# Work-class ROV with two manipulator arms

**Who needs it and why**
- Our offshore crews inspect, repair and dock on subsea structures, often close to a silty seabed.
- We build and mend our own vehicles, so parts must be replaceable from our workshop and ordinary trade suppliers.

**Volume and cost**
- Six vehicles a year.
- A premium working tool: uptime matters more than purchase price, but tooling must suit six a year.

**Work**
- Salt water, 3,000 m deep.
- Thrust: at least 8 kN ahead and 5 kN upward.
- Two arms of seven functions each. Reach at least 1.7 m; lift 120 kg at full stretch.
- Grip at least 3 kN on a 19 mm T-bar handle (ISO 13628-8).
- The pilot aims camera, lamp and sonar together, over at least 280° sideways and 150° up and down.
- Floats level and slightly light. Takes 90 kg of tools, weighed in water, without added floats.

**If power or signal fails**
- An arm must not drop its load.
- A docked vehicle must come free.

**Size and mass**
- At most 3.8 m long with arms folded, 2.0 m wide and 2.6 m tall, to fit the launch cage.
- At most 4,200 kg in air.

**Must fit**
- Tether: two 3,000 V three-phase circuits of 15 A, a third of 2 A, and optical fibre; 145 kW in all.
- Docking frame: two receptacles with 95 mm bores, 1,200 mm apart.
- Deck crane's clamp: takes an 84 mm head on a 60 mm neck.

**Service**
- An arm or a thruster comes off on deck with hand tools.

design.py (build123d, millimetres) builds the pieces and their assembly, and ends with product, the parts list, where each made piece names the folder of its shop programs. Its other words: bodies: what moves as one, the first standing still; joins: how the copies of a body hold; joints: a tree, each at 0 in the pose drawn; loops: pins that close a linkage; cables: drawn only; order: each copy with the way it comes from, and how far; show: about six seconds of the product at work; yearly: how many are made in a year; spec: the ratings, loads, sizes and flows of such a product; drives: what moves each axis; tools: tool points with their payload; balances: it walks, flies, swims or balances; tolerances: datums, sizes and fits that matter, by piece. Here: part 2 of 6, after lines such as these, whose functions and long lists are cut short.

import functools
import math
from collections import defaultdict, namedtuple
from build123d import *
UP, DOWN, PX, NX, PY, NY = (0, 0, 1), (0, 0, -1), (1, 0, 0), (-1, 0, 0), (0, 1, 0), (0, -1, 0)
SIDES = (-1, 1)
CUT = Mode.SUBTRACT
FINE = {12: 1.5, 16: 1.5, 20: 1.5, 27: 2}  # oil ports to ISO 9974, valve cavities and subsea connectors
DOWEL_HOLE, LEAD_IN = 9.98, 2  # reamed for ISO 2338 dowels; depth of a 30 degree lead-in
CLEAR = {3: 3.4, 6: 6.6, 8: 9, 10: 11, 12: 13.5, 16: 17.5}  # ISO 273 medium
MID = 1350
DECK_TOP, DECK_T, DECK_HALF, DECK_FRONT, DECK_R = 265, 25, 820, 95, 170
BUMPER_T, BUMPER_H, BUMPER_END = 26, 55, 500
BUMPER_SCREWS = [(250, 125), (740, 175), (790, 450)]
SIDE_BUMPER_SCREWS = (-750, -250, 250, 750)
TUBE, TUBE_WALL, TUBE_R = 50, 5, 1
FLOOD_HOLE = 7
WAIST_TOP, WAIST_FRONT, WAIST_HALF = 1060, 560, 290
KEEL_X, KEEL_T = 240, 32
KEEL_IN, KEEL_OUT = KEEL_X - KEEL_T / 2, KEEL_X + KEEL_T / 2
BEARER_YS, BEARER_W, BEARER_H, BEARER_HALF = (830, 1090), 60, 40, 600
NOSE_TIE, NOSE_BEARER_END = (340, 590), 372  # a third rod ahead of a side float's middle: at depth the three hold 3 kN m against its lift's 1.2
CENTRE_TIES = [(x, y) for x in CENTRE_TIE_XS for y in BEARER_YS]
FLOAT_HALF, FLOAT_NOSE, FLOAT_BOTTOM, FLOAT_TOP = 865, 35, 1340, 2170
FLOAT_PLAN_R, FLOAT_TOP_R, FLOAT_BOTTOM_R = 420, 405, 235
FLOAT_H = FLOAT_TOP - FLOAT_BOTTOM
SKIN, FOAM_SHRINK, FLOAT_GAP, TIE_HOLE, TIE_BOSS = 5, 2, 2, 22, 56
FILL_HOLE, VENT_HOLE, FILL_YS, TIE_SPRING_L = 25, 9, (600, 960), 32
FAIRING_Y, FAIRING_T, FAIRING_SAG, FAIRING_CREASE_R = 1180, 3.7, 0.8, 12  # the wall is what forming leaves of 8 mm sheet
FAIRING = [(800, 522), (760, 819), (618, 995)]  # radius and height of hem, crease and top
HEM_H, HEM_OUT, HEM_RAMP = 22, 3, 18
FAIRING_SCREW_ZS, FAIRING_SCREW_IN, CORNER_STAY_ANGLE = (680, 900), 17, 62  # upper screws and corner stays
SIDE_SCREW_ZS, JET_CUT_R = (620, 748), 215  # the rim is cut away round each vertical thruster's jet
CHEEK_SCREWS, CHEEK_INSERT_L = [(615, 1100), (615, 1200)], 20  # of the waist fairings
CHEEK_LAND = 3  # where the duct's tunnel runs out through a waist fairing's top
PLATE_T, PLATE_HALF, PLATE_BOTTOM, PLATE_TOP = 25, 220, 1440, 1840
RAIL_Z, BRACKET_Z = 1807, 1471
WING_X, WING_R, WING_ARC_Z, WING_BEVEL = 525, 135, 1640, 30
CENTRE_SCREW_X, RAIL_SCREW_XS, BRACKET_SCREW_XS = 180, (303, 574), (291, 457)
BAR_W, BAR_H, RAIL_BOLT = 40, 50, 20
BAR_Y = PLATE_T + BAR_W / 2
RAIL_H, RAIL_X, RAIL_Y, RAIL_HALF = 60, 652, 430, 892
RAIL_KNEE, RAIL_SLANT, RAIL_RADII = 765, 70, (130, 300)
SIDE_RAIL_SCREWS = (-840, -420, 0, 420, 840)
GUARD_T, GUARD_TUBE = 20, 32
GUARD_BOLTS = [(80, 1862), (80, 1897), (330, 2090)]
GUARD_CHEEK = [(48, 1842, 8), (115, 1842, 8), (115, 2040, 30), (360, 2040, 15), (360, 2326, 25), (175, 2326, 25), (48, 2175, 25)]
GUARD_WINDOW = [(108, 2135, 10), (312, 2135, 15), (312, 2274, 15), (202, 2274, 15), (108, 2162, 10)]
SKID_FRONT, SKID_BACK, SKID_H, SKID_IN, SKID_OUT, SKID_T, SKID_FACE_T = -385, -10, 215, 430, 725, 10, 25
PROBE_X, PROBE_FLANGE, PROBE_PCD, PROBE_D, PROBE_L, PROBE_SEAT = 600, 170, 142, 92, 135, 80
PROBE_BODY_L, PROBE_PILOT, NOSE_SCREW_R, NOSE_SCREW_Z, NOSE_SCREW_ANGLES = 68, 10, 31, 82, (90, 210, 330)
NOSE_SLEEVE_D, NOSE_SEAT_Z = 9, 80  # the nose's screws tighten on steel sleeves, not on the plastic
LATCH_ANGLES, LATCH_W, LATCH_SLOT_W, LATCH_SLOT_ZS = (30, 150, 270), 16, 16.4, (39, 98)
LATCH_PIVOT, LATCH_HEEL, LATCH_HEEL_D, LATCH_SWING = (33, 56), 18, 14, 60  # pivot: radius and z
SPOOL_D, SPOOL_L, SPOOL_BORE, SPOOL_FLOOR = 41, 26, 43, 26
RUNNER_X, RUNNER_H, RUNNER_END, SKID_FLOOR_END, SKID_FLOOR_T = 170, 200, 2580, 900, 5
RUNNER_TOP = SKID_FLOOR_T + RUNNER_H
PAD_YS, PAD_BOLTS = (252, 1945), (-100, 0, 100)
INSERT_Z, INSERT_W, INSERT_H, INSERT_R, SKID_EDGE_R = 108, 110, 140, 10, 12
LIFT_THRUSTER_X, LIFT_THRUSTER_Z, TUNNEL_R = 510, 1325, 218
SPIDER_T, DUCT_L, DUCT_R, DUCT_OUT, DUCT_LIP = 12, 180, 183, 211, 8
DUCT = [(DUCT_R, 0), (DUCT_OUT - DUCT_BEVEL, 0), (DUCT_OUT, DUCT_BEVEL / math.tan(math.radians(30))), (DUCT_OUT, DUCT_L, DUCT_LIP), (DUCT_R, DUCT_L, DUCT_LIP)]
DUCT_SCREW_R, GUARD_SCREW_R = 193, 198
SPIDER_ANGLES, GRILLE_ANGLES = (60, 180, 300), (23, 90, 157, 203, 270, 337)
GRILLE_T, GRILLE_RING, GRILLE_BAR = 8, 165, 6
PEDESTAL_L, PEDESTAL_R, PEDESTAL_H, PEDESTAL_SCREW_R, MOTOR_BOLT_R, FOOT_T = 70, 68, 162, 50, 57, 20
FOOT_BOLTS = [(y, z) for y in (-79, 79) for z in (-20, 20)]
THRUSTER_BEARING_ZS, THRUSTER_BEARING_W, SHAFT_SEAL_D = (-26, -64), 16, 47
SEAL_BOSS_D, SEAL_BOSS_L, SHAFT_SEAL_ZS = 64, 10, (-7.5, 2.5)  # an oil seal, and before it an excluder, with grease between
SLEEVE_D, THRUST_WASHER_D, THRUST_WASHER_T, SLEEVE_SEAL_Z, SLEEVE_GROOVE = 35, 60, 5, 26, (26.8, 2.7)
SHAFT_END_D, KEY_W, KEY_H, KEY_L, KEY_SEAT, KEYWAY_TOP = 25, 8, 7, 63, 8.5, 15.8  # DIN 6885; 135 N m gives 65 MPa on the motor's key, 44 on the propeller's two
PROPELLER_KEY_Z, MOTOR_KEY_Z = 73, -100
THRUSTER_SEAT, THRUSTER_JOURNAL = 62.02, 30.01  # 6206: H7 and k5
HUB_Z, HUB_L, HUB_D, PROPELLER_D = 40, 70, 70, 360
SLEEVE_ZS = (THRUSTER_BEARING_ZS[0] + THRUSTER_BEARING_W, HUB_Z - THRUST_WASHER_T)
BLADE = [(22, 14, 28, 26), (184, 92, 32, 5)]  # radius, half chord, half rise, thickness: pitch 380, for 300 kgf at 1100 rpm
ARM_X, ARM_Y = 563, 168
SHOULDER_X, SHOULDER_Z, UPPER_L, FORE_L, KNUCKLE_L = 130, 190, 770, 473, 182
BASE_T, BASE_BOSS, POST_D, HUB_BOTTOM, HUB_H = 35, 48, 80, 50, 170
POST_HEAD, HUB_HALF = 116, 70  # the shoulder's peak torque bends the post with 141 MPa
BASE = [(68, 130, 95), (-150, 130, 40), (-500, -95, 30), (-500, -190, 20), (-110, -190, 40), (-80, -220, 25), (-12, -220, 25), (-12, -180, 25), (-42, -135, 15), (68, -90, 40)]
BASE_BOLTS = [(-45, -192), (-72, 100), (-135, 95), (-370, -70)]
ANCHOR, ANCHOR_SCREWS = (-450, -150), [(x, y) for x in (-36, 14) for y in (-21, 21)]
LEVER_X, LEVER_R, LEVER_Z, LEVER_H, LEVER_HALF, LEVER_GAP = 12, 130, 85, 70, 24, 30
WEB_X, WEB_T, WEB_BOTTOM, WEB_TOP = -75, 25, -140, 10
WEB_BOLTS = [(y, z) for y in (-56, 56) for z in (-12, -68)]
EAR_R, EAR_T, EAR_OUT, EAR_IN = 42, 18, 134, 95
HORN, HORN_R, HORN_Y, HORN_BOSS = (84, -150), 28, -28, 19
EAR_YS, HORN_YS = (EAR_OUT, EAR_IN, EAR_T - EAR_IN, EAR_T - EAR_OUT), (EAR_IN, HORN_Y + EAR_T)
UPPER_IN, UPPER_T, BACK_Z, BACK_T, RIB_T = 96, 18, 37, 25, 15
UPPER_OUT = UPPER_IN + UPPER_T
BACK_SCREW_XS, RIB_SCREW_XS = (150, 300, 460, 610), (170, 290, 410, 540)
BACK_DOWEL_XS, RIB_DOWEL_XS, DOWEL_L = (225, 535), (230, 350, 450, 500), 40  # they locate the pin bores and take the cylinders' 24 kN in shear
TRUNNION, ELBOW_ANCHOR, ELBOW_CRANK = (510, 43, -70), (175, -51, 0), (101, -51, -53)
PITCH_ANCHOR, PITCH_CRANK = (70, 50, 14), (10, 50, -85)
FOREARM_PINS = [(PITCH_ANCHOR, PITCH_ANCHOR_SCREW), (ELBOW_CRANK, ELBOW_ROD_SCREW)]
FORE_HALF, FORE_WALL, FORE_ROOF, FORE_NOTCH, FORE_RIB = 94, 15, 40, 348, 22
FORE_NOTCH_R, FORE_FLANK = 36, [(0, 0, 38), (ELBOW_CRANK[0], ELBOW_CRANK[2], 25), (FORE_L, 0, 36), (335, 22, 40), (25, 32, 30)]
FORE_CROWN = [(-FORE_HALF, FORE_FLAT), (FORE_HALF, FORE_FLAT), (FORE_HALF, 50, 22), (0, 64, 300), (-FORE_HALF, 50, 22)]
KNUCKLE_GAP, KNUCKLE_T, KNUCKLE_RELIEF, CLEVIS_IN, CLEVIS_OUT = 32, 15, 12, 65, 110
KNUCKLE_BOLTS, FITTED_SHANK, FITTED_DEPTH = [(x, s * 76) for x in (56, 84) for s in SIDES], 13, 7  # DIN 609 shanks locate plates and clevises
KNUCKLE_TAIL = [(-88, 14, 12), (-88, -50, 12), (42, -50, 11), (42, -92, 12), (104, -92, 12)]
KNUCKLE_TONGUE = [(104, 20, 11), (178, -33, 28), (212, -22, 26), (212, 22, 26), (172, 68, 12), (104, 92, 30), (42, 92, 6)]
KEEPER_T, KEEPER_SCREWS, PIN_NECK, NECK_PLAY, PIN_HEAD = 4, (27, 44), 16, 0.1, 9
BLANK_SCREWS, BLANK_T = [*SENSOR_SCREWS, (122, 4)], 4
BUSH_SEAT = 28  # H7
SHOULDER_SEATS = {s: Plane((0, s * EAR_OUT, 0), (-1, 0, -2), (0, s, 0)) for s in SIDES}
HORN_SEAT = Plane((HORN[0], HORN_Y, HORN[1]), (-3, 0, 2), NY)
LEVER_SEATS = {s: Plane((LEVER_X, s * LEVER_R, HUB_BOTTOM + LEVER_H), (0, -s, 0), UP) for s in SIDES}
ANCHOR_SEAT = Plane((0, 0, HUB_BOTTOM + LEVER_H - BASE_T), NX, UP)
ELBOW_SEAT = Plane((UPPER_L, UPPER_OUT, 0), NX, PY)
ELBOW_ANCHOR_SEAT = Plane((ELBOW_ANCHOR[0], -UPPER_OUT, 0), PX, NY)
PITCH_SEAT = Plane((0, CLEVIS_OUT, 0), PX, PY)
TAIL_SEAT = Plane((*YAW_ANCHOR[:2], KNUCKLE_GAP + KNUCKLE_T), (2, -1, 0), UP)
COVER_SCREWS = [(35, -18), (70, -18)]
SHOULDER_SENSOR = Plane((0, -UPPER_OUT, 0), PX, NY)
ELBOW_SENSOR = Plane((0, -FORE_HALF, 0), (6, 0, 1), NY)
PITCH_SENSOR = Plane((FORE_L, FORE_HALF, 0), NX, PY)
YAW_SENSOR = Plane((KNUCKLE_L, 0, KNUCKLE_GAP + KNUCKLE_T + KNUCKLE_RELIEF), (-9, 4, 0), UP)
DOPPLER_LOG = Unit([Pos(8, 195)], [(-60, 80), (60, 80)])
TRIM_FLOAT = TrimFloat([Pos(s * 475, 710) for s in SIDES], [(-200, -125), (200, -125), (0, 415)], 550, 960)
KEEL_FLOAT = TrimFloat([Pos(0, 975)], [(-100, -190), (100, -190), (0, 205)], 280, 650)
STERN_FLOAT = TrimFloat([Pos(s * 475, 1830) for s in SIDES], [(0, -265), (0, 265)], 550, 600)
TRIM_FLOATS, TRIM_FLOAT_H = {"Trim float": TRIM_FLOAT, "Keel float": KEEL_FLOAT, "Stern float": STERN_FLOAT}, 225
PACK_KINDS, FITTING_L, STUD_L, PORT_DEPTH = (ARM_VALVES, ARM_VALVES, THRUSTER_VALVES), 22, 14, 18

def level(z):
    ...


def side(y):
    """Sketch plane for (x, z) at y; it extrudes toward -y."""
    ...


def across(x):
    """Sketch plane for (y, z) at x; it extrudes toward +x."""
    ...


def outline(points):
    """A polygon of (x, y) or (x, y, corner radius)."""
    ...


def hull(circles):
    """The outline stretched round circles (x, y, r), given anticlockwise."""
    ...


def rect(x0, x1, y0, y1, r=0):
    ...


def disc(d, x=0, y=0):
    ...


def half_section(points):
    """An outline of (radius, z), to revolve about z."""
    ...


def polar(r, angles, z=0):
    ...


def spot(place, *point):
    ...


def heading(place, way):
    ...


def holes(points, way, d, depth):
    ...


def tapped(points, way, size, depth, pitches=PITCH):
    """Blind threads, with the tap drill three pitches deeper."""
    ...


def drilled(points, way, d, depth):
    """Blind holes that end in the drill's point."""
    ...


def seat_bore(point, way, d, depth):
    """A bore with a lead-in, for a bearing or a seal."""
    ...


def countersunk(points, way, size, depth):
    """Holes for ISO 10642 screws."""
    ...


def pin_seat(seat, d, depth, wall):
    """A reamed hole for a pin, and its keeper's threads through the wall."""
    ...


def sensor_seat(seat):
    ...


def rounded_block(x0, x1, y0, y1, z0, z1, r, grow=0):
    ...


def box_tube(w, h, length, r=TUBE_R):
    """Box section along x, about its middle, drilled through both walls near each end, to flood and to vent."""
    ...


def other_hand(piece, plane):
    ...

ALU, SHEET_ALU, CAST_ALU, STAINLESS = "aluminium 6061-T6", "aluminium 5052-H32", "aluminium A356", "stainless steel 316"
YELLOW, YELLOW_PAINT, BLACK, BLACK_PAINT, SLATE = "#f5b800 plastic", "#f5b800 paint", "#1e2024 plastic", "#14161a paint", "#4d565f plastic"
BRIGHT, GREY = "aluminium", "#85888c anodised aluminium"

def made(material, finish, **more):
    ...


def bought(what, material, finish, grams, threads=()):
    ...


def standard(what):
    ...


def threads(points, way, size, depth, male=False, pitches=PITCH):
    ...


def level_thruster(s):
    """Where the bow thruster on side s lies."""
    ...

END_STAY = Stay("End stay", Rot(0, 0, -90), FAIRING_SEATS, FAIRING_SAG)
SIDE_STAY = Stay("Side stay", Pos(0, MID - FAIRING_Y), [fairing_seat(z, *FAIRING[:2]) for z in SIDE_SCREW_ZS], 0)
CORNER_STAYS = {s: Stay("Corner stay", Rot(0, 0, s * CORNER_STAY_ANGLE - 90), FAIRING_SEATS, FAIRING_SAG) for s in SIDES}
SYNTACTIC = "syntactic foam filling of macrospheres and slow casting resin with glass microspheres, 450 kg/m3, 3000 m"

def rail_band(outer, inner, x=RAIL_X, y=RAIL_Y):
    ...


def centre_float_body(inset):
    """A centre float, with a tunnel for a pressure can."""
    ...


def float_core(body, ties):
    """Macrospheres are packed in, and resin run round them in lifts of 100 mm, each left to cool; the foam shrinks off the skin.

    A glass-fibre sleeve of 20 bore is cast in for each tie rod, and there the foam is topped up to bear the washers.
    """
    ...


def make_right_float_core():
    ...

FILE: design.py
@bought(SYNTACTIC + ", left hand", "epoxy resin", "#e8e2cf plastic", 206500)
def make_left_float_core():
    return other_hand(make_right_float_core(), Plane.YZ)


@bought(SYNTACTIC + ", centre", "epoxy resin", "#e8e2cf plastic", 115100)
def make_centre_float_core():
    return float_core(centre_float_body, CENTRE_TIES)


TIE_ROD_L = FLOAT_H + 100


@standard(f"ROD M16x{TIE_ROD_L}")
def make_tie_rod():
    with BuildPart() as rod:
        extrude(disc(16), -TIE_ROD_L)
    return rod.part


@bought("extra large washer ISO 7094 M16, 17.5 x 56 x 5, A4", STAINLESS, "stainless steel", 88)
def make_float_washer():
    return ring(CLEAR[16], 56, 5)


@bought("polyurethane spring ISO 10069, 50 x 17 x 40, 90 Shore A", "TPU", "#c4182c plastic", 85)
def make_tie_spring():
    """Squeezed by 8 mm to 7 kN: half of that is left when the sea has shortened the foam by 4 mm."""
    return ring(17, 55, TIE_SPRING_L)


def fairing_body(inset, hem=0, crown=0):
    """The lower fairing's whole form, inset below its outside and run on past hem and top. The hem steps out, for stiffness."""
    (r0, z0), (r1, z1), (r2, z2) = FAIRING
    lower, upper = (r0 - r1) / (z1 - z0), (r1 - r2) / (z2 - z1)
    a, b = inset * math.hypot(1, lower), inset * math.hypot(1, upper)
    drop = (b - a) / (upper - lower)
    wall = lambda z, out=0: (r0 - a + out - lower * (z - z0), z)
    step = z0 + HEM_H - inset / 5
    profile = half_section([(0, z0 - hem), wall(z0 - hem, HEM_OUT), wall(step - HEM_RAMP / 2, HEM_OUT), wall(step + HEM_RAMP / 2), (*wall(z1 - drop), FAIRING_CREASE_R - inset),
                            (r2 - b - upper * crown, z2 + crown), (0, z2 + crown)])
    with BuildPart() as body:
        revolve(profile, Axis((0, 0, 0), DOWN), 95)
        extrude(profile, MID - FAIRING_Y + 50, dir=PY)
    return body.part


@made("ASA", YELLOW)
def make_right_lower_fairing():
    with BuildPart() as fairing:
        add(fairing_body(0))
        add(fairing_body(FAIRING_T, 1, 1), mode=CUT)
        extrude(rect(FLOAT_GAP, 900, -900, MID - FAIRING_Y - FLOAT_GAP), WAIST_TOP, mode=Mode.INTERSECT)
        holes([(LIFT_THRUSTER_X, MID - FAIRING_Y, 0)], UP, 2 * JET_CUT_R, WAIST_TOP)
        for stay, screws in ((END_STAY, [1]), (SIDE_STAY, [-1]), (CORNER_STAYS[1], SIDES)):
            for seat in stay.seats:
                holes([spot(stay.place * seat, 0, s * FAIRING_SCREW_IN, 2) for s in screws], heading(stay.place * seat, DOWN), 11, FAIRING_T + 4)
    return fairing.part


@made("ASA", YELLOW)
def make_left_lower_fairing():
    return other_hand(make_right_lower_fairing(), Plane.YZ)


@made("PA12", YELLOW_PAINT)
def make_right_waist_fairing():
    """Leads the water from the upright into the duct."""
    top, duct = FLOAT_BOTTOM - FLOAT_GAP, level_thruster(1)
    lip = math.sqrt(TUNNEL_R ** 2 - (top - CHEEK_LAND - duct.position.Z) ** 2)
    with BuildPart() as fairing:
        extrude(across(KEEL_OUT) * outline([(WAIST_FRONT + 2, WAIST_TOP + 3, 15), (760, WAIST_TOP + 3), (760, top), (400, top), (400, top - 12), (WAIST_FRONT + 2, top - 12, 150)]), 185)
        holes([duct.position], heading(duct, UP), 2 * TUNNEL_R, 600)
        tunnel = fairing.faces().filter_by(GeomType.CYLINDER).sort_by(SortBy.AREA)[-1]
        fillet([edge for edge in tunnel.edges() if edge.center().Y < WAIST_FRONT + 20 and edge.center().Z < top - 11], 12)  # the face blends into the tunnel
        extrude(Plane(duct) * rect(-lip, lip, -2 * TUNNEL_R, 2 * TUNNEL_R), 600, mode=CUT)
        extrude(across(KEEL_OUT) * rect(640, 745, WAIST_TOP + 15, top - 12, 10), 70, mode=CUT)
        extrude(across(KEEL_OUT) * rect(NOSE_TIE[1] - BEARER_W / 2 - 6, NOSE_TIE[1] + BEARER_W / 2 + 6, FLOAT_BOTTOM - BEARER_H - 6, top), NOSE_BEARER_END + 2 - KEEL_OUT, mode=CUT)  # the nose bearer and its welds
        holes([(KEEL_OUT, y, z) for y, z in CHEEK_SCREWS], PX, 12.3, CHEEK_INSERT_L + 2)
    return fairing.part


@made("PA12", YELLOW_PAINT)
def make_left_waist_fairing():
    return other_hand(make_right_waist_fairing(), Plane.YZ)


@bought("knurled bond-in thread insert M8, 12 x 20, A4", STAINLESS, "stainless steel", 10, threads([(0, 0, 0)], UP, 8, CHEEK_INSERT_L))
def make_thread_insert():
    return ring(8, 12, CHEEK_INSERT_L)


# Bow plates, rub rails, bumpers and top guard

@made("HDPE", SLATE)
def make_centre_bow_plate():
    with BuildPart() as plate:
        extrude(side(PLATE_T) * rect(-PLATE_HALF, PLATE_HALF, PLATE_BOTTOM, PLATE_TOP), PLATE_T)
        extrude([side(PLATE_T) * rect(s * 128, s * 300, 1510, 1672, 62) for s in SIDES], PLATE_T, mode=CUT)
        countersunk([(s * CENTRE_SCREW_X, 0, z) for s in SIDES for z in (RAIL_Z, BRACKET_Z)], PY, 8, PLATE_T)
    return plate.part


def wing_scoop(grow=0):
    return rect(WING_X - grow, 1000, 1200, WING_ARC_Z + WING_R + grow, WING_R + grow)


@made("HDPE", SLATE)
def make_right_bow_plate():
    lamp_window = [(200, 1505), (263, 1505, 7), (263, 1608, 7), (353, 1608, 62), (353, 1774, 62), (200, 1774)]
    with BuildPart() as plate:
        extrude(side(PLATE_T) * rect(PLATE_HALF + 2, RAIL_X - 1, PLATE_BOTTOM, PLATE_TOP), PLATE_T)
        extrude([side(PLATE_T) * outline(lamp_window), side(PLATE_T) * wing_scoop()], PLATE_T, mode=CUT)
        bevel = WING_BEVEL * math.tan(math.radians(30))
        wedge = level(WING_ARC_Z) * outline([(WING_X - WING_BEVEL, 0), (WING_X + 5, 0), (WING_X + 5, bevel), (WING_X, bevel)])
        extrude(wedge, PLATE_BOTTOM - WING_ARC_Z, mode=CUT)
        revolve(wedge, Axis((WING_X + WING_R, 0, WING_ARC_Z), PY), 90, mode=CUT)
        extrude(Pos(RAIL_X - 1 - WING_X, 0) * wedge, PLATE_TOP - WING_ARC_Z, mode=CUT)  # the bevel runs on up the plate's end
        countersunk([(x, 0, RAIL_Z) for x in RAIL_SCREW_XS] + [(x, 0, BRACKET_Z) for x in BRACKET_SCREW_XS], PY, 8, PLATE_T)
        holes([(KEEL_X, 0, z) for z in (RAIL_Z, BRACKET_Z)], PY, CLEAR[10], PLATE_T)
        holes([(KEEL_X, 0, z) for z in (RAIL_Z, BRACKET_Z)], PY, 29, 12)
    return plate.part


@made("HDPE", SLATE)
def make_left_bow_plate():
    return other_hand(make_right_bow_plate(), Plane.YZ)


@made(ALU, BRIGHT)
def make_rail_end_bar():
    with BuildPart() as bar:
        extrude(outline([(KEEL_OUT, 0), (RAIL_X, 0), (RAIL_X, BAR_W), (KEEL_OUT, BAR_W)]), BAR_H / 2, both=True)
        tapped([(x, 0, 0) for x in RAIL_SCREW_XS], PY, 8, 18)
        holes([(RAIL_X - RAIL_BOLT, BAR_W / 2, BAR_H / 2)], DOWN, CLEAR[12], BAR_H)
    return bar.part


@made(ALU, BRIGHT)
def make_rail_side_bar():
    with BuildPart() as bar:
        Box(BAR_W, 2 * (MID - RAIL_Y), BAR_H)
        tapped([(BAR_W / 2, y, 0) for y in SIDE_RAIL_SCREWS], NX, 8, 18)
    return bar.part


RAIL_SLOPE = Pos(RAIL_KNEE, 0) * Rot(0, 0, RAIL_SLANT)  # the corner rail's straight face: x along it, y inward
KNEE_AXIS = Pos(RAIL_KNEE - RAIL_RADII[0] * math.tan(math.radians(RAIL_SLANT / 2)), RAIL_RADII[0])
KNEE_SCREW_ANGLE, RECESS_D, RECESS_DEPTH, CORNER_SINK = 27, 22, 8, 9  # the screws' heads lie 9 under the face
CORNER_SCREWS = [KNEE_AXIS * Rot(0, 0, KNEE_SCREW_ANGLE) * Pos(0, -RAIL_RADII[0]), RAIL_SLOPE * Pos(110, 0), RAIL_SLOPE * Pos(300, 0)]


@made(ALU, BRIGHT)
def make_rail_corner_bar():
    with BuildPart() as bar:
        extrude(rail_band(PLATE_T, PLATE_T + BAR_W), BAR_H / 2, both=True)
        for place in CORNER_SCREWS:
            tapped([spot(place, 0, PLATE_T)], heading(place, PY), 8, 20)
    return bar.part


@made(ALU, BRIGHT)
def make_rail_gusset():
    with BuildPart() as gusset:
        extrude(rail_band(PLATE_T, 120, RAIL_X - 50, 230), 8, dir=UP)
        holes([(FLOAT_HALF - FLOAT_PLAN_R, FLOAT_NOSE + FLOAT_PLAN_R, 0)], UP, 2 * FLOAT_PLAN_R + 6, 8)
        holes([(RAIL_X - RAIL_BOLT, BAR_Y, 0)], UP, CLEAR[12], 8)
    return gusset.part


@made("HDPE", BLACK)
def make_corner_rub_rail():
    with BuildPart() as rail:
        extrude(rail_band(0, PLATE_T), RAIL_H / 2, both=True)
        for place in CORNER_SCREWS:
            drilled([place.position], heading(place, PY), RECESS_D, RECESS_DEPTH)
            countersunk([spot(place, 0, CORNER_SINK)], heading(place, PY), 8, PLATE_T)
    return rail.part


def rub_strip(length, t, h, screws, z=0):
    """A polyethylene strip along y, screwed from +x."""
    with BuildPart() as strip:
        Box(t, length, h)
        countersunk([(t / 2, y, z) for y in screws], NX, 8, t)
    return strip.part


@made("HDPE", BLACK)
def make_side_rub_rail():
    return rub_strip(2 * (MID - RAIL_Y) - 6, PLATE_T, RAIL_H, SIDE_RAIL_SCREWS)


STERN_RAIL_SCREWS = [s * x for s in SIDES for x in (CENTRE_SCREW_X, RAIL_SCREW_XS[1])]


@made("HDPE", BLACK)
def make_stern_rub_rail():
    return rub_strip(2 * RAIL_X - 6, PLATE_T, RAIL_H, STERN_RAIL_SCREWS)


@made("HDPE", BLACK)
def make_side_bumper():
    return rub_strip(2 * (MID - BUMPER_END) - 6, BUMPER_T, BUMPER_H, SIDE_BUMPER_SCREWS, (BUMPER_H - DECK_T) / 2)


@made("HDPE", BLACK)
def make_right_deck_bumper():
    out, front = DECK_HALF + BUMPER_T, DECK_FRONT - BUMPER_T
    plan = [(200, DECK_FRONT + 2), (470, DECK_FRONT + 2, 30), (540, front, 30), (out, front, DECK_R + BUMPER_T), (out, BUMPER_END), (DECK_HALF - 60, BUMPER_END), (DECK_HALF - 60, DECK_FRONT + 60, DECK_R - 30), (200, DECK_FRONT + 60)]
    with BuildPart() as bumper:
        extrude(outline(plan), -BUMPER_H)
        extrude(outline([(0, 0), (490, 0), (490, DECK_FRONT - 0.5), (DECK_HALF + 0.5, DECK_FRONT - 0.5, DECK_R), (DECK_HALF + 0.5, MID), (0, MID)]), -DECK_T, mode=CUT)
        holes([(x, y, -DECK_T) for x, y in BUMPER_SCREWS], DOWN, CLEAR[10], BUMPER_H)
    return bumper.part


@made("HDPE", BLACK)
def make_left_deck_bumper():
    return other_hand(make_right_deck_bumper(), Plane.YZ)


@made(ALU, BRIGHT)
def make_guard_cheek():
    with BuildPart() as cheek:
        extrude(across(0) * outline(GUARD_CHEEK), GUARD_T / 2, both=True)
        extrude(across(0) * outline(GUARD_WINDOW), GUARD_T / 2, both=True, mode=CUT)
        holes([(-GUARD_T / 2, y, z) for y, z in GUARD_BOLTS], PX, CLEAR[12], GUARD_T)
    return cheek.part


@made(ALU, BRIGHT)
def make_guard_tube():
    with BuildPart() as tube:
        with BuildSketch(Plane.YZ):
            Circle(GUARD_TUBE / 2)
            Circle(GUARD_TUBE / 2 - TUBE_WALL, mode=CUT)
        extrude(amount=KEEL_IN - GUARD_T, both=True)
        holes([(s * (KEEL_IN - GUARD_T - 20), 0, 0) for s in SIDES], PY, FLOOD_HOLE, GUARD_TUBE)
    return tube.part


@made(ALU, BRIGHT)
def make_guard_tie():
    return box_tube(35, 35, 2 * (KEEL_IN - GUARD_T))


# Docking skid

SKID_W, SKID_D = SKID_OUT - SKID_IN, SKID_BACK - SKID_FRONT - SKID_FACE_T
PROBE_SCREWS, NOSE_SCREWS = polar(PROBE_PCD / 2, range(30, 360, 60)), polar(NOSE_SCREW_R, NOSE_SCREW_ANGLES)
HEEL_AT = (-LATCH_HEEL * math.cos(math.radians(LATCH_SWING / 2)), -LATCH_HEEL * math.sin(math.radians(LATCH_SWING / 2)))  # from a stowed finger's pivot
SPOOL_Z, SPOOL_STROKE = LATCH_PIVOT[1] + HEEL_AT[1] - SPOOL_L / 2, -2 * HEEL_AT[1]
LATCH_PLACES = [Rot(0, 0, angle) * Pos(LATCH_PIVOT[0], 0, LATCH_PIVOT[1]) for angle in LATCH_ANGLES]


@made(ALU, BLACK_PAINT)
def make_skid_face():
    x = PROBE_X - SKID_IN - SKID_W / 2
    with BuildPart() as face:
        extrude(across(0) * outline([(0, -SKID_H / 2, SKID_EDGE_R), (SKID_FACE_T, -SKID_H / 2), (SKID_FACE_T, SKID_H / 2), (0, SKID_H / 2, SKID_EDGE_R)]), SKID_W / 2, both=True)
        holes([(x + a, 0, b) for a, b, _ in PROBE_SCREWS], PY, 8, SKID_FACE_T)
        holes([(x, 0, 0)], PY, PROBE_SEAT, SKID_FACE_T)  # the probe's pilot
    return face.part


@made(ALU, BLACK_PAINT)
def make_skid_lid():
    with BuildPart() as lid:
        extrude(rect(-SKID_W / 2, SKID_W / 2, 0, SKID_D), SKID_T)
        extrude(rect(-97, 97, 105, 305, 22), SKID_T, mode=CUT)
    return lid.part


@made(ALU, BLACK_PAINT)
def make_skid_wall():
    with BuildPart() as wall:
        extrude(across(0) * rect(0, SKID_D, SKID_T, SKID_H - SKID_T), SKID_T / 2, both=True)
        extrude(across(0) * rect(105, 260, 40, 160, 22), SKID_T / 2, both=True, mode=CUT)
    return wall.part


@made(ALU, BLACK_PAINT)
def make_skid_beam():
    """As deep as the runners, so that their whole section carries the docking nose."""
    return box_tube(80, RUNNER_H, 2 * SKID_IN)


@made(ALU, BLACK_PAINT)
def make_skid_runner():
    return box_tube(TUBE, RUNNER_H, RUNNER_END - SKID_BACK)


@made(ALU, BLACK_PAINT)
def make_skid_spreader():
    return box_tube(80, 80, 2 * RUNNER_X - TUBE)


@made(ALU, BLACK_PAINT)
def make_skid_floor():
    """Carries tools under the deck."""
    with BuildPart() as floor:
        extrude(rect(-SKID_IN, SKID_IN, SKID_BACK, SKID_FLOOR_END, 30), SKID_FLOOR_T)
        extrude(DOPPLER_LOG.places[0] * rect(-138, 138, -150, 150, 25), SKID_FLOOR_T, mode=CUT)  # the log's four beams
    return floor.part


def trim_entry(block, grams):
    size = f"{block.width} x {block.length} x {TRIM_FLOAT_H}"
    return bought(f"syntactic foam trim block {size}, 450 kg/m3, 3000 m, with M12 inserts", "epoxy resin", BLACK_PAINT, grams, threads([(*bolt, 0) for bolt in block.bolts], DOWN, 12, 20))


def trim_block(block):
    with BuildPart() as foam:
        add(rounded_block(-block.width / 2, block.width / 2, -block.length / 2, block.length / 2, -TRIM_FLOAT_H, 0, 20))
        holes([(*bolt, 0) for bolt in block.bolts], DOWN, 12, 20)
    return foam.part


@trim_entry(TRIM_FLOAT, 53200)
def make_trim_float():
    """Two of them under the bow carry the arms' and the skid's weight in water."""
    with BuildPart() as block:
        add(trim_block(TRIM_FLOAT))
        middle = TRIM_FLOAT.places[1].position
        holes([(s * (ARM_X + y - middle.X), ARM_Y - x - middle.Y, 0) for s in SIDES for x, y in BASE_BOLTS[2:]], DOWN, 24, 5)  # room for the tips of either arm's bolts
    return block.part


@trim_entry(KEEL_FLOAT, 18300)
def make_keel_float():
    """Lies between the skid's runners."""
    return trim_block(KEEL_FLOAT)


@trim_entry(STERN_FLOAT, 33200)
def make_stern_float():
    """Two of them carry the steel weights that can be shed."""
    return trim_block(STERN_FLOAT)


@made(ALU, BLACK_PAINT)
def make_skid_pad():
    h = DECK_TOP - DECK_T - RUNNER_TOP
    with BuildPart() as pad:
        extrude(rect(-20, 20, -130, 130), h)
        holes([(0, y, h) for y in PAD_BOLTS], DOWN, 16, h)
    return pad.part


@made(ALU, BLACK_PAINT)
def make_skid_brace():
    with BuildPart() as brace:
        extrude(outline([(0, 0), (-295, 0), (-295, -18), (-14, -262), (0, -262)]), 6, both=True)
        extrude(outline([(-22, -26, 10), (-238, -26, 6), (-22, -214, 6)]), 6, both=True, mode=CUT)
    return brace.part


@made(ALU, YELLOW_PAINT)
def make_contact_bar():
    return box_tube(INSERT_W, INSERT_H, 2 * SKID_IN, INSERT_R)


@made(ALU, YELLOW_PAINT)
def make_skid_tray():
    with BuildPart() as tray:
        extrude(rect(-SKID_IN, SKID_IN, SKID_FRONT + INSERT_W, SKID_BACK - 80), -6)
        holes([(s * (SKID_IN - 12), SKID_BACK - 92, 0) for s in SIDES], DOWN, FLOOD_HOLE, 6)  # no air stays under it
    return tray.part


@made(ALU, BRIGHT)
def make_sight_blade():
    with BuildPart() as blade:
        extrude(across(0) * outline([(0, 0), (0, -INSERT_H), (-12, -INSERT_H, 4), (-12, 14, 10), (30, 14, 4), (30, 0)]), 5, both=True)
    return blade.part


def probe_body_blank():
    r, body, top, bore, pilot = PROBE_FLANGE / 2, PROBE_D / 2, PROBE_BODY_L, SPOOL_BORE / 2, PROBE_SEAT / 2 - 0.15
    with BuildPart() as blank:
        revolve(half_section([(13.5, -PROBE_PILOT), (pilot - 1, -PROBE_PILOT), (pilot, 1 - PROBE_PILOT), (pilot, 0), (r, 0), (r, 14), (r - 2, 16), (body + 10, 16), (body, 38, 20), (body, top),
                              (40, top), (40, top - 2), (bore + 1, top - 2), (bore, top - 3), (bore, SPOOL_FLOOR), (13.5, SPOOL_FLOOR)]))
    return blank.part


@made(STAINLESS, "stainless steel", threads=threads([(0, 0, -PROBE_PILOT)], UP, 27, PROBE_PILOT + SPOOL_FLOOR, pitches=FINE))
def make_probe_body():
    """The probe enters a bore of 95; its three fingers swing out to 138 across behind the receptacle's plate."""
    with BuildPart() as body:
        add(probe_body_blank())
        holes(PROBE_SCREWS, UP, CLEAR[8], 16)
        holes([(x, y, 16) for x, y, _ in PROBE_SCREWS], DOWN, 14, 8.5)
        holes([(-PROBE_PCD / 2, 0, 0)], UP, 12, 16)  # jacking thread
        extrude([level(LATCH_SLOT_ZS[0]) * Rot(0, 0, a) * rect(0, 60, -LATCH_SLOT_W / 2, LATCH_SLOT_W / 2) for a in LATCH_ANGLES], PROBE_BODY_L, mode=CUT)
        for place in LATCH_PLACES:
            holes([spot(place, 0, -38, 0)], heading(place, PY), DOWEL_HOLE, 76)
        tapped([(x, y, PROBE_BODY_L - 2) for x, y, _ in NOSE_SCREWS], DOWN, 6, 14)
    return body.part


def probe_nose_blank():
    r, z, bore = PROBE_D / 2, PROBE_BODY_L, SPOOL_BORE / 2
    with BuildPart() as blank:
        revolve(half_section([(bore, z - 2), (39.95, z - 2), (39.95, z), (r, z), (r, z + 12, 15), (15, PROBE_L, 10), (0, PROBE_L), (0, LATCH_SLOT_ZS[1]), (bore, LATCH_SLOT_ZS[1])]))
    return blank.part


@made("acetal (POM)", "#3c4046 plastic")
def make_probe_nose():
    with BuildPart() as nose:
        add(probe_nose_blank())
        extrude([Rot(0, 0, a) * rect(0, 60, -LATCH_SLOT_W / 2, LATCH_SLOT_W / 2) for a in LATCH_ANGLES], LATCH_SLOT_ZS[1], mode=CUT)
        holes(NOSE_SCREWS, UP, NOSE_SLEEVE_D, PROBE_L)
        extrude([level(NOSE_SEAT_Z) * Rot(0, 0, a) * hull([(NOSE_SCREW_R, 0, 6), (PROBE_D, 0, 6)]) for a in NOSE_SCREW_ANGLES], PROBE_L, mode=CUT)
    return nose.part


@bought(f"headed compression limiter for M6, {NOSE_SLEEVE_D} x 14, 316", STAINLESS, "stainless steel", 5)
def make_nose_sleeve():
    with BuildPart() as sleeve:
        extrude(disc(11.5), NOSE_SCREW_Z - NOSE_SEAT_Z)
        extrude(disc(NOSE_SLEEVE_D - 0.1), PROBE_BODY_L - 2 - NOSE_SEAT_Z)
        Hole(CLEAR[6] / 2)
    return sleeve.part


@made(STAINLESS, "stainless steel")
def make_latch_finger():
    """A bell crank about its origin: the tip lies along the probe, and the heel in the spool's groove."""
    with BuildPart() as finger:
        with BuildSketch(side(0)):
            add(hull([(0, 0, 11), (1, 32, 8)]))
            add(hull([(0, 0, 4.5), (*HEEL_AT, 4.5)]))
            add(disc(LATCH_HEEL_D, *HEEL_AT))
            add(disc(10.1), mode=CUT)
        extrude(amount=LATCH_W / 2, both=True)
    return finger.part


@made("phosphor bronze", "phosphor bronze")
def make_latch_spool():
    r, groove = SPOOL_D / 2, (SPOOL_L - LATCH_HEEL_D - 0.1) / 2
    with BuildPart() as spool:
        revolve(half_section([(CLEAR[8] / 2, 0), (r, 0), (r, groove), (7.5, groove), (7.5, SPOOL_L - groove), (r, SPOOL_L - groove), (r, SPOOL_L), (CLEAR[8] / 2, SPOOL_L)]))
    return spool.part


LATCH_RAM, LATCH_RAM_L = "subsea hydraulic cylinder 25/16 x 18, nose mount M27 x 2, spring return, 207 bar", 95


@bought(LATCH_RAM, STAINLESS, "stainless steel", 720, threads([(0, 0, 0)], UP, 27, 24, True, FINE))
def make_latch_barrel():
    """Without pressure its spring draws the fingers in, so that a dead vehicle comes free."""
    with BuildPart() as barrel:
        extrude(disc(27), 24)
        extrude(disc(44), -LATCH_RAM_L)
        holes([(0, 0, 24)], DOWN, 16.05, 70)
        holes([(0, 0, -75)], UP, 25, 20 + SPOOL_STROKE)
    return barrel.part


LATCH_ROD_END = (0, 0, PROBE_PILOT + SPOOL_Z)

@bought(LATCH_RAM, STAINLESS, "chrome", 220, threads([LATCH_ROD_END], DOWN, 8, 18))
def make_latch_rod():
    with BuildPart() as rod:
        extrude(level(-75) * disc(24.95), 20)
        extrude(level(-75) * disc(16), 75 + LATCH_ROD_END[2])
        holes([LATCH_ROD_END], DOWN, 8, 18)
    return rod.part


# Thrusters

PEDESTAL_PORTS = {s: (0, s * PEDESTAL_R, -PEDESTAL_L / 2) for s in SIDES}
MOTOR_BOLTS = polar(MOTOR_BOLT_R, (90, 270))


@made(ALU, "black anodised aluminium")
def make_thruster_pedestal():
    """Its bearings run in oil at sea pressure: one port takes the compensator's hose, and the upper one is the bleed."""
    foot = PEDESTAL_H - FOOT_T
    plan = [(-PEDESTAL_R, -PEDESTAL_R, 55), (44, -PEDESTAL_R, 50), (70, -20, 20), (foot, -20, 20), (foot, -93), (PEDESTAL_H, -93)]
    with BuildPart() as pedestal:
        extrude(outline(plan + [(p[0], -p[1], *p[2:]) for p in reversed(plan)]), -PEDESTAL_L)
        extrude(disc(SEAL_BOSS_D), SEAL_BOSS_L)
        holes([(0, 0, 0)], DOWN, 42, PEDESTAL_L)
        seat_bore((0, 0, SEAL_BOSS_L), DOWN, SHAFT_SEAL_D, SEAL_BOSS_L - SHAFT_SEAL_ZS[0])  # H8
        seat_bore((0, 0, -PEDESTAL_L), UP, THRUSTER_SEAT, PEDESTAL_L + THRUSTER_BEARING_ZS[0] + THRUSTER_BEARING_W)
        tapped(polar(PEDESTAL_SCREW_R, SPIDER_ANGLES), DOWN, 8, 16)
        tapped([(x, y, -PEDESTAL_L) for x, y, _ in MOTOR_BOLTS], UP, 10, 20)
        holes([(PEDESTAL_H, y, z - PEDESTAL_L / 2) for y, z in FOOT_BOLTS], NX, CLEAR[12], FOOT_T)
        for s, mouth in PEDESTAL_PORTS.items():
            holes([mouth], (0, -s, 0), 12, PORT_DEPTH)
            holes([mouth], (0, -s, 0), 12 - FINE[12], PEDESTAL_R)
    return pedestal.part


SHAFT_KEYS = [(MOTOR_KEY_Z, 0), (PROPELLER_KEY_Z, 0), (PROPELLER_KEY_Z, 180)]


def key_outline(z):
    return hull([(0, z + s * (KEY_L - KEY_W) / 2, KEY_W / 2) for s in SIDES])


@made(STAINLESS, "stainless steel")
def make_propeller_shaft():
    front, rear = THRUSTER_BEARING_ZS
    neck, r, end, tail = HUB_Z + HUB_L - 3, THRUSTER_JOURNAL / 2, SHAFT_END_D / 2 - 0.01, MOTOR_KEY_Z - 34
    seat, step, (floor, width) = r - 0.03, SLEEVE_ZS[1] - 1, SLEEVE_GROOVE  # the sleeve slides on, and stands 1 past the step
    with BuildPart() as shaft:
        revolve(half_section([(0, tail), (end - 1, tail), (end, tail + 1), (end, rear - 1, 1), (r - 0.5, rear - 1), (r, rear - 0.5), (r, rear + THRUSTER_BEARING_W), (18, rear + THRUSTER_BEARING_W), (18, front), (r, front),
                              (r, SLEEVE_ZS[0] - 0.5), (seat, SLEEVE_ZS[0]), (seat, step - 2), (seat - 0.6, step), (end, step, 0.8), (end, neck - 0.5), (end - 0.5, neck), (8, neck), (8, neck + 29), (6.5, neck + 30.5), (0, neck + 30.5)]))
        revolve(Plane.XZ * rect(floor / 2, r, SLEEVE_SEAL_Z - width / 2, SLEEVE_SEAL_Z + width / 2), mode=CUT)
        extrude([Rot(0, 0, turn) * (across(KEY_SEAT) * key_outline(z)) for z, turn in SHAFT_KEYS], KEY_H, mode=CUT)
    return shaft.part


@bought(f"parallel key DIN6885 A {KEY_W} x {KEY_H} x {KEY_L}, stainless", STAINLESS, "stainless steel", 27)
def make_shaft_key():
    with BuildPart() as key:
        extrude(across(KEY_SEAT) * key_outline(0), KEY_H)
    return key.part


@bought(f"shaft wear sleeve 30 x {SLEEVE_D} x 45, 316 with a ground chromium oxide track, 1100 HV, Ra 0.2", STAINLESS, "blackened steel", 90)
def make_seal_sleeve():
    (z0, z1), r = SLEEVE_ZS, SLEEVE_D / 2
    with BuildPart() as sleeve:
        revolve(half_section([(15, z0), (r - 0.3, z0), (r, z0 + 1), (r, z1), (15, z1)]))
    return sleeve.part


@bought("O-ring 26 x 2, NBR 70", "rubber NBR", "black rubber", 0.3)
def make_sleeve_seal():
    return o_ring(26.4, 2)


@made(STAINLESS, "stainless steel")
def make_thrust_washer():
    """The nut, at 80 N m, clamps hub, washer, sleeve and bearing against the shaft's collar: 25 kN, under 25 MPa on the hub's milled faces."""
    return ring(SHAFT_END_D + 0.5, THRUST_WASHER_D, THRUST_WASHER_T)


@bought("extra large washer ISO 7094 M16, 17.5 x 56 x 5, A4, for a propeller", STAINLESS, "stainless steel", 88)
def make_propeller_washer():
    return make_float_washer()


def blade_section(r, chord, rise, t):
    a, b, land = Vector(r, -chord, HUB_L / 2 - rise), Vector(r, chord, HUB_L / 2 + rise), Vector(0, 0, 1.5)
    middle, belly = (a + b) / 2, Vector(0, 0, t / 2)
    return Face(Wire([Edge.make_spline([a + land, middle + belly, b + land]), Edge.make_line(b + land, b - land), Edge.make_spline([b - land, middle - belly, a - land]), Edge.make_line(a - land, a + land)]))


@made(CAST_ALU, BRIGHT)
def make_propeller():
    with BuildPart() as propeller:
        for angle in (0, 120, 240):
            loft([Rot(0, 0, angle) * blade_section(*row) for row in BLADE], ruled=True)
        extrude(disc(HUB_D), HUB_L)
        extrude(disc(PROPELLER_D), HUB_L, mode=Mode.INTERSECT)
        holes([(0, 0, 0)], UP, SHAFT_END_D, HUB_L)
        extrude(rect(-KEYWAY_TOP, KEYWAY_TOP, -KEY_W / 2, KEY_W / 2), HUB_L, mode=CUT)
    return propeller.part


@made(ALU, "black anodised aluminium")
def make_duct_spider():
    with BuildPart() as spider:
        extrude(disc(2 * PEDESTAL_R), SPIDER_T)
        extrude([Rot(0, 0, a) * hull([(40, 0, 16), (DUCT_SCREW_R, 0, 11)]) for a in SPIDER_ANGLES], SPIDER_T)
        holes([(0, 0, 0)], UP, SEAL_BOSS_D + 0.5, SPIDER_T)
        holes(polar(PEDESTAL_SCREW_R, SPIDER_ANGLES) + polar(DUCT_SCREW_R, SPIDER_ANGLES), UP, CLEAR[8], SPIDER_T)
    return spider.part


@made("PA6", "#12509b plastic")
def make_duct():
    with BuildPart() as duct:
        revolve(half_section(DUCT))
        tapped(polar(DUCT_SCREW_R, SPIDER_ANGLES), UP, 8, 21)
        tapped(polar(GUARD_SCREW_R, GRILLE_ANGLES, DUCT_L), DOWN, 6, 14)
    return duct.part


@made(SHEET_ALU, "#e8c21a paint")
def make_duct_guard():
    with BuildPart() as guard:
        with BuildSketch():
            with Locations(*[(x, 0) for x in (-92, -32, 32, 92)]):
                Rectangle(GRILLE_BAR + 2, 2 * GRILLE_RING)
            with Locations(*[(0, y) for y in (-90, -44, 0, 44, 90)]):
                Rectangle(2 * GRILLE_RING, GRILLE_BAR)
            Circle(GRILLE_RING, mode=Mode.INTERSECT)
            add(Face(Wire.make_circle(GRILLE_RING + 4), [Wire.make_circle(GRILLE_RING - 4)]))
            for angle in (*GRILLE_ANGLES, 0, 46, 68, 112, 134, 180, 226, 248, 292, 314):
                add(Rot(0, 0, angle) * rect(GRILLE_RING, GUARD_SCREW_R, -GRILLE_BAR / 2, GRILLE_BAR / 2))
            with Locations(*polar(GUARD_SCREW_R, GRILLE_ANGLES)):
                Circle(10)
        extrude(amount=GRILLE_T)
        holes(polar(GUARD_SCREW_R, GRILLE_ANGLES), UP, CLEAR[6], GRILLE_T)
    return guard.part


THRUSTER_MOTOR = "hydraulic axial piston motor 45 cc, 300 bar, hollow keyed shaft, Hall speed sensor"


@bought(THRUSTER_MOTOR, "steel", BLACK_PAINT, 8200)
def make_thruster_motor():
    with BuildPart() as motor:
        revolve(half_section([(0, 5.8), (30.45, 5.8), (30.95, 5.3), (30.95, 4.5), (29.4, 4.5), (29.4, 1.8), (30.95, 1.8), (30.95, 0), (40, 0), (40, -50), (48, -62), (48, -140), (0, -140)]))
        extrude(hull([(0, -MOTOR_BOLT_R, 11), (1, 0, 42), (0, MOTOR_BOLT_R, 11), (-1, 0, 42)]), -14)
        extrude(level(-140) * rect(-46, 46, -42, 42, 12), -45)  # port block, G 1/2
        holes([(0, 0, 6)], DOWN, 42, 70)
        holes([(0, 0, -60)], DOWN, 60, 70)
        holes(MOTOR_BOLTS, DOWN, CLEAR[10], 14)
    return motor.part


@bought(THRUSTER_MOTOR, "steel", "steel", 1150)
def make_thruster_rotor():
    with BuildPart() as rotor:
        extrude(level(3) * disc(41.9), -70)
        extrude(level(-60.05) * disc(59.9), -69.9)
        holes([(0, 0, 3)], DOWN, SHAFT_END_D, 69)
        extrude(level(3) * rect(0, KEYWAY_TOP, -KEY_W / 2, KEY_W / 2), -69, mode=CUT)
    return rotor.part


def ring(bore, outside, width):
    with BuildPart() as piece:
        with BuildSketch():
            Circle(outside / 2)
            Circle(bore / 2, mode=CUT)
        extrude(amount=width)
    return piece.part


SHAFT_BEARING = "stainless deep groove ball bearing S6206, 30 x 62 x 16, open, nitrogen steel X30CrMoN15-1, 58 HRC"


@bought(SHAFT_BEARING, "stainless steel 420", "stainless steel", 80)
def make_shaft_bearing_inner_ring():
    return ring(30, 40.3, THRUSTER_BEARING_W)


@bought(SHAFT_BEARING, "stainless steel 420", "stainless steel", 120)
def make_shaft_bearing_outer_ring():
    return ring(40.4, 62, THRUSTER_BEARING_W)


def o_ring(bore, cord):
    with BuildPart() as seal:
        Torus((bore + cord) / 2, cord / 2)
    return seal.part


@bought("O-ring 58 x 2, NBR 70", "rubber NBR", "black rubber", 0.7)
def make_motor_spigot_seal():
    return o_ring(58.4, 2)


def lip_seal(bore, outside, width):
    a, b = bore / 2, outside / 2
    with BuildPart() as seal:
        revolve(half_section([(a, 1), (a + 2, 1), (a + 2.5, width - 2), (b - 2, width - 2), (b - 2, 0), (b, 0), (b, width), (a + 1, width), (a, 2)]))
    return seal.part


@bought("rotary shaft seal 35 x 47 x 7, type A, nbr", "rubber NBR", "black rubber", 7)
def make_shaft_seal():
    return lip_seal(SLEEVE_D, SHAFT_SEAL_D, 7)


@bought("excluder seal 35 x 47 x 7, filled PTFE lip in a rubber-covered 316 case, for silt and sea water", "rubber NBR", "black rubber", 12)
def make_excluder_seal():
    """Its lip faces the sea."""
    return other_hand(lip_seal(SLEEVE_D, SHAFT_SEAL_D, 7), level(3.5))


# Arms

@made(ALU, GREY)
def make_right_arm_base():
    with BuildPart() as base:
        extrude(outline(BASE), BASE_T)
        extrude(disc(POST_D + 30), BASE_BOSS)
        holes([(0, 0, 0)], UP, POST_D + 1, BASE_BOSS)
        holes([(0, 0, 0)], UP, POST_HEAD + 1, 12)
        holes([(x, y, 0) for x, y in BASE_BOLTS], UP, CLEAR[16], BASE_T)
        anchor = [(ANCHOR[0] + x, ANCHOR[1] + y, 0) for x, y in ANCHOR_SCREWS]
        holes(anchor, UP, CLEAR[12], BASE_T)
        holes(anchor, UP, 19, 14)
        extrude(outline([(-95, 55, 20), (-330, -85, 20), (-330, -160, 20), (-95, -160, 20)]), BASE_T, mode=CUT)
    return base.part


@made(ALU, GREY)
def make_left_arm_base():
    return other_hand(make_right_arm_base(), Plane.XZ)


POST_TOP = HUB_BOTTOM + HUB_H + 2.3


@made(STAINLESS, "stainless steel")
def make_azimuth_post():
    """Pressed into the base, 0.06 tight, its head clamped on the deck; the turret's bushes run on it with 0.1 of play."""
    seat, journal = POST_D / 2 + 0.53, POST_D / 2 - 0.05
    with BuildPart() as post:
        revolve(half_section([(0, 0), (POST_HEAD / 2, 0), (POST_HEAD / 2, 12), (seat, 12), (seat, BASE_BOSS - 3), (journal, BASE_BOSS - 1), (journal, POST_TOP - 1), (journal - 1, POST_TOP), (0, POST_TOP)]))
        tapped([(0, 0, POST_TOP)], DOWN, 16, 30)
    return post.part


@made(STAINLESS, "stainless steel")
def make_azimuth_cap():
    with BuildPart() as cap:
        revolve(half_section([(CLEAR[16] / 2, 0), (POST_D / 2 + 9, 0), (POST_D / 2 + 9, 7), (POST_D / 2 + 6, 10), (CLEAR[16] / 2, 10)]))
    return cap.part


@made(ALU, GREY)
def make_azimuth_anchor():
    top = ANCHOR_SEAT.origin.Z
    with BuildPart() as anchor:
        extrude(outline([(-54, -34, 4), (27, -34, 13), (27, 34, 13), (-54, 34, 4)]), top)
        extrude(level(LEVER_Z - BASE_T) * rect(-25, 30, -40, 40), 15, both=True, mode=CUT)
        holes([(0, 0, top)], DOWN, 25, top)
        tapped([ANCHOR_SEAT.from_local_coords((x, 0)) for x in KEEPER_SCREWS], DOWN, 6, 10)
        tapped([(x, y, 0) for x, y in ANCHOR_SCREWS], UP, 12, 22)
    return anchor.part


@made(ALU, GREY)
def make_turret_hub():
    front, tip = SHOULDER_X + WEB_X, LEVER_R + LEVER_HALF
    body = [(front, HUB_HALF), (-16, HUB_HALF, 20), (-56, 22, 20)]
    lever = [body[0], (LEVER_X + LEVER_HALF, HUB_HALF, 11), (LEVER_X + LEVER_HALF, tip, LEVER_HALF), (LEVER_X - LEVER_HALF, tip, LEVER_HALF), (LEVER_X - LEVER_HALF, HUB_HALF + 4.8, 11), body[-1]]
    with BuildPart() as hub:
        extrude(level(HUB_BOTTOM) * outline(body + [(p[0], -p[1], *p[2:]) for p in reversed(body)]), HUB_H)
        extrude(level(HUB_BOTTOM) * outline(lever + [(p[0], -p[1], *p[2:]) for p in reversed(lever)]), LEVER_H)
        extrude([level(LEVER_Z - LEVER_GAP / 2) * rect(-60, 60, s * (HUB_HALF - 4), s * 2 * tip) for s in SIDES], LEVER_GAP, mode=CUT)
        holes([(0, 0, HUB_BOTTOM)], UP, POST_D + 5, HUB_H)
        for seat in LEVER_SEATS.values():
            holes([seat.origin], DOWN, 25, LEVER_H)
            tapped([seat.from_local_coords((x, 0)) for x in KEEPER_SCREWS], DOWN, 6, 10)
        tapped([(front, y, SHOULDER_Z + z) for y, z in WEB_BOLTS], NX, 16, 29)
    return hub.part


def shoulder_casting():
    """Two clevises for the upper arm and two horns for the shoulder rod, on one web; origin on the shoulder axis."""
    front = WEB_X + WEB_T
    ear = hull([(WEB_X, WEB_TOP, 0), (WEB_X, WEB_BOTTOM, 0), (front + 8, WEB_BOTTOM, 0), (0, 0, EAR_R)])
    horn = hull([(WEB_X, -40, 0), (WEB_X, WEB_BOTTOM, 0), (*HORN, HORN_R), (15, -70, 20)])
    with BuildPart() as casting:
        extrude(side(EAR_OUT) * rect(WEB_X, front, WEB_BOTTOM, WEB_TOP), 2 * EAR_OUT)
        extrude([side(y) * ear for y in EAR_YS], EAR_T)
        extrude([side(y) * horn for y in HORN_YS], EAR_T)
        extrude(side(HORN_YS[1]) * hull([(WEB_X, WEB_BOTTOM + 20, 0), (WEB_X, WEB_BOTTOM, 0), (*HORN, HORN_R)]), -HORN_BOSS)  # carries the pin up to the rod's eye
    return casting.part


@made(CAST_ALU, "#85888c paint")
def make_shoulder_bracket():
    with BuildPart() as bracket:
        add(shoulder_casting())
        for seat in SHOULDER_SEATS.values():
            pin_seat(seat, 25, EAR_OUT - EAR_IN + EAR_T, EAR_T)
        pin_seat(HORN_SEAT, 25, EAR_IN - HORN_Y, EAR_T)
        holes([(WEB_X, y, z) for y, z in WEB_BOLTS], PX, CLEAR[16], WEB_T)
    return bracket.part


def upper_arm_plate(s):
    trunnion, out, inward = (TRUNNION[0], TRUNNION[2]), s * UPPER_OUT, (0, -s, 0)
    pockets = [[(250, 28, 11), (250, -52, 11), (440, -76, 11), (440, 28, 11)], [(470, 28, 11), (470, -28, 11), (565, -40, 11), (690, -30, 11), (690, 28, 11)]]
    with BuildPart() as plate:
        extrude(side(out) * hull([(0, 0, EAR_R), (*trunnion, 36), (UPPER_L, 0, 40), (640, 42, 20), (130, 42, 20)]), UPPER_T, dir=inward)
        extrude([side(out) * outline(p) for p in pockets], 8, dir=inward, mode=CUT)
        holes([(0, out, 0)], inward, BUSH_SEAT, UPPER_T)
        screws = [(x, out, BACK_Z + BACK_T / 2) for x in BACK_SCREW_XS]
        holes(screws, inward, CLEAR[10], UPPER_T)
        holes(screws, inward, 17, 9)
        holes([(x, out, BACK_Z + BACK_T / 2) for x in BACK_DOWEL_XS], inward, DOWEL_HOLE, UPPER_T)
        if s > 0:
            pin_seat(ELBOW_SEAT, 25, UPPER_T, UPPER_T)
            holes([(trunnion[0], out, trunnion[1])], inward, 25, UPPER_T)
        else:
            pin_seat(ELBOW_ANCHOR_SEAT, 25, UPPER_T, UPPER_T)
            holes([(UPPER_L, out, 0)], inward, 25, UPPER_T)
            sensor_seat(SHOULDER_SENSOR)
    return plate.part


@made(ALU, GREY)
def make_upper_arm_right_plate():
    return upper_arm_plate(1)


@made(ALU, GREY)
def make_upper_arm_left_plate():
    return upper_arm_plate(-1)


@made(ALU, GREY)
def make_upper_arm_back():
    with BuildPart() as back:
        extrude(level(BACK_Z) * rect(125, 640, -UPPER_IN, UPPER_IN), BACK_T)
        extrude([level(BACK_Z) * rect(150, 615, s * 16, s * 64, 12) for s in SIDES], BACK_T - 6, mode=CUT)  # hose ways
        holes([(x, 0, BACK_Z) for x in RIB_SCREW_XS], UP, CLEAR[8], BACK_T)
        holes([(x, 0, BACK_Z) for x in RIB_DOWEL_XS], UP, DOWEL_HOLE, BACK_T)
        for s in SIDES:
            holes([(x, s * UPPER_IN, BACK_Z + BACK_T / 2) for x in BACK_DOWEL_XS], (0, -s, 0), DOWEL_HOLE, DOWEL_L - UPPER_T + 2)
            tapped([(x, s * UPPER_IN, BACK_Z + BACK_T / 2) for x in BACK_SCREW_XS], (0, -s, 0), 10, 20)
    return back.part


@made(ALU, GREY)
def make_upper_arm_rib():
    with BuildPart() as rib:
        extrude(side(RIB_T / 2) * hull([(140, BACK_Z, 0), (ELBOW_ANCHOR[0], 0, 32), (TRUNNION[0], TRUNNION[2], 34), (565, BACK_Z, 0)]), RIB_T)
        holes([(x, RIB_T / 2, z) for x, _, z in (ELBOW_ANCHOR, TRUNNION)], NY, 25, RIB_T)
        tapped([(x, 0, BACK_Z) for x in RIB_SCREW_XS], DOWN, 8, 17)
        holes([(x, 0, BACK_Z) for x in RIB_DOWEL_XS], DOWN, DOWEL_HOLE, DOWEL_L / 2 + 2)
    return rib.part


@made(ALU, GREY)
def make_forearm():
    """A crowned channel, open below, with a rib for the two cylinder pins."""
    inner = FORE_HALF - FORE_WALL
    pockets = [[(140, 20, 7), (140, -42, 7), (240, -33, 7), (240, 20, 7)], [(255, 20, 7), (255, -31, 7), (355, -22, 7), (355, 20, 7)]]
    with BuildPart() as forearm:
        extrude(across(-50) * outline(FORE_CROWN), FORE_L + 100)
        with BuildSketch(level(FORE_ROOF)):
            add(rect(-60, FORE_L + 60, -inner, inner))
            add(rect(42, 135, -FORE_RIB, FORE_RIB, 10), mode=CUT)
        extrude(amount=-130, mode=CUT)
        extrude(rect(FORE_NOTCH, FORE_L + 100, -inner, inner, FORE_NOTCH_R), 80, mode=CUT)
        extrude(side(100) * hull(FORE_FLANK), 200, mode=Mode.INTERSECT)
        for s in SIDES:
            extrude([side(s * FORE_HALF) * outline(p) for p in pockets], 8, dir=(0, -s, 0), mode=CUT)
        holes([(x, FORE_HALF, 0) for x in (0, FORE_L)], NY, BUSH_SEAT, 2 * FORE_HALF)
        holes([(ELBOW_CRANK[0], FORE_HALF, ELBOW_CRANK[2])], NY, 25, 2 * FORE_HALF)
        holes([(PITCH_ANCHOR[0], FORE_HALF, PITCH_ANCHOR[2])], NY, 20, 2 * FORE_HALF)
        for (x, _, z), screw in FOREARM_PINS:
            holes([(x, 0, z)], screw.way, CLEAR[screw.size], screw.seat)
        sensor_seat(ELBOW_SENSOR)
        sensor_seat(PITCH_SENSOR)
    return forearm.part


@made(ALU, GREY)
def make_knuckle_clevis():
    with BuildPart() as clevis:
        extrude(side(CLEVIS_OUT) * outline([(-KNUCKLE_GAP, -KNUCKLE_GAP, KNUCKLE_GAP), (104, -KNUCKLE_GAP), (104, KNUCKLE_GAP), (-KNUCKLE_GAP, KNUCKLE_GAP, KNUCKLE_GAP)]), CLEVIS_OUT - CLEVIS_IN)
        extrude(rect(-50, 39, FORE_HALF - FORE_WALL - 1, FORE_HALF + 2), KNUCKLE_GAP, both=True, mode=CUT)
        extrude(outline([(58, CLEVIS_OUT), (104, 92), (104, CLEVIS_OUT)]), KNUCKLE_GAP, both=True, mode=CUT)
        holes([PITCH_SEAT.origin], NY, 25, CLEVIS_OUT - CLEVIS_IN)
        holes([PITCH_SEAT.from_local_coords((KEEPER_SCREWS[0], 0))], NY, 6, 15)
        tapped([PITCH_SEAT.from_local_coords((KEEPER_SCREWS[1], 0))], NY, 6, 10)
        holes([(x, y, KNUCKLE_GAP) for x, y in KNUCKLE_BOLTS if y > 0], DOWN, 12, 2 * KNUCKLE_GAP)
        for s in SIDES:
            holes([(x, y, s * KNUCKLE_GAP) for x, y in KNUCKLE_BOLTS if y > 0], (0, 0, -s), FITTED_SHANK, FITTED_DEPTH)
    return clevis.part


@made(ALU, GREY)
def make_right_knuckle_top():
    relief = [(22, -50, 4), *KNUCKLE_TAIL[2:], (104, 20, 30), (160, 46, 8), *KNUCKLE_TONGUE[4:], (42, 14, 11), (-36, 14, 6), (-36, -4, 8)]
    top = KNUCKLE_GAP + KNUCKLE_T + KNUCKLE_RELIEF
    with BuildPart() as plate:
        extrude(level(KNUCKLE_GAP) * outline(KNUCKLE_TAIL + KNUCKLE_TONGUE + [(42, 14, 11)]), KNUCKLE_T)
        extrude(level(KNUCKLE_GAP + KNUCKLE_T) * outline(relief), KNUCKLE_RELIEF)
        holes([(KNUCKLE_L, 0, KNUCKLE_GAP)], UP, BUSH_SEAT, KNUCKLE_T)
        pin_seat(TAIL_SEAT, 20, KNUCKLE_T, KNUCKLE_T)
        holes([(x, y, top) for x, y in KNUCKLE_BOLTS], DOWN, FITTED_SHANK, top)
        tapped([(x, y, top) for x, y in COVER_SCREWS], DOWN, 6, 10)
        sensor_seat(YAW_SENSOR)
        tapped([YAW_SENSOR.from_local_coords(BLANK_SCREWS[-1])], DOWN, 6, 10)
    return plate.part


@made(ALU, GREY)
def make_left_knuckle_top():
    return other_hand(make_right_knuckle_top(), Plane.XZ)
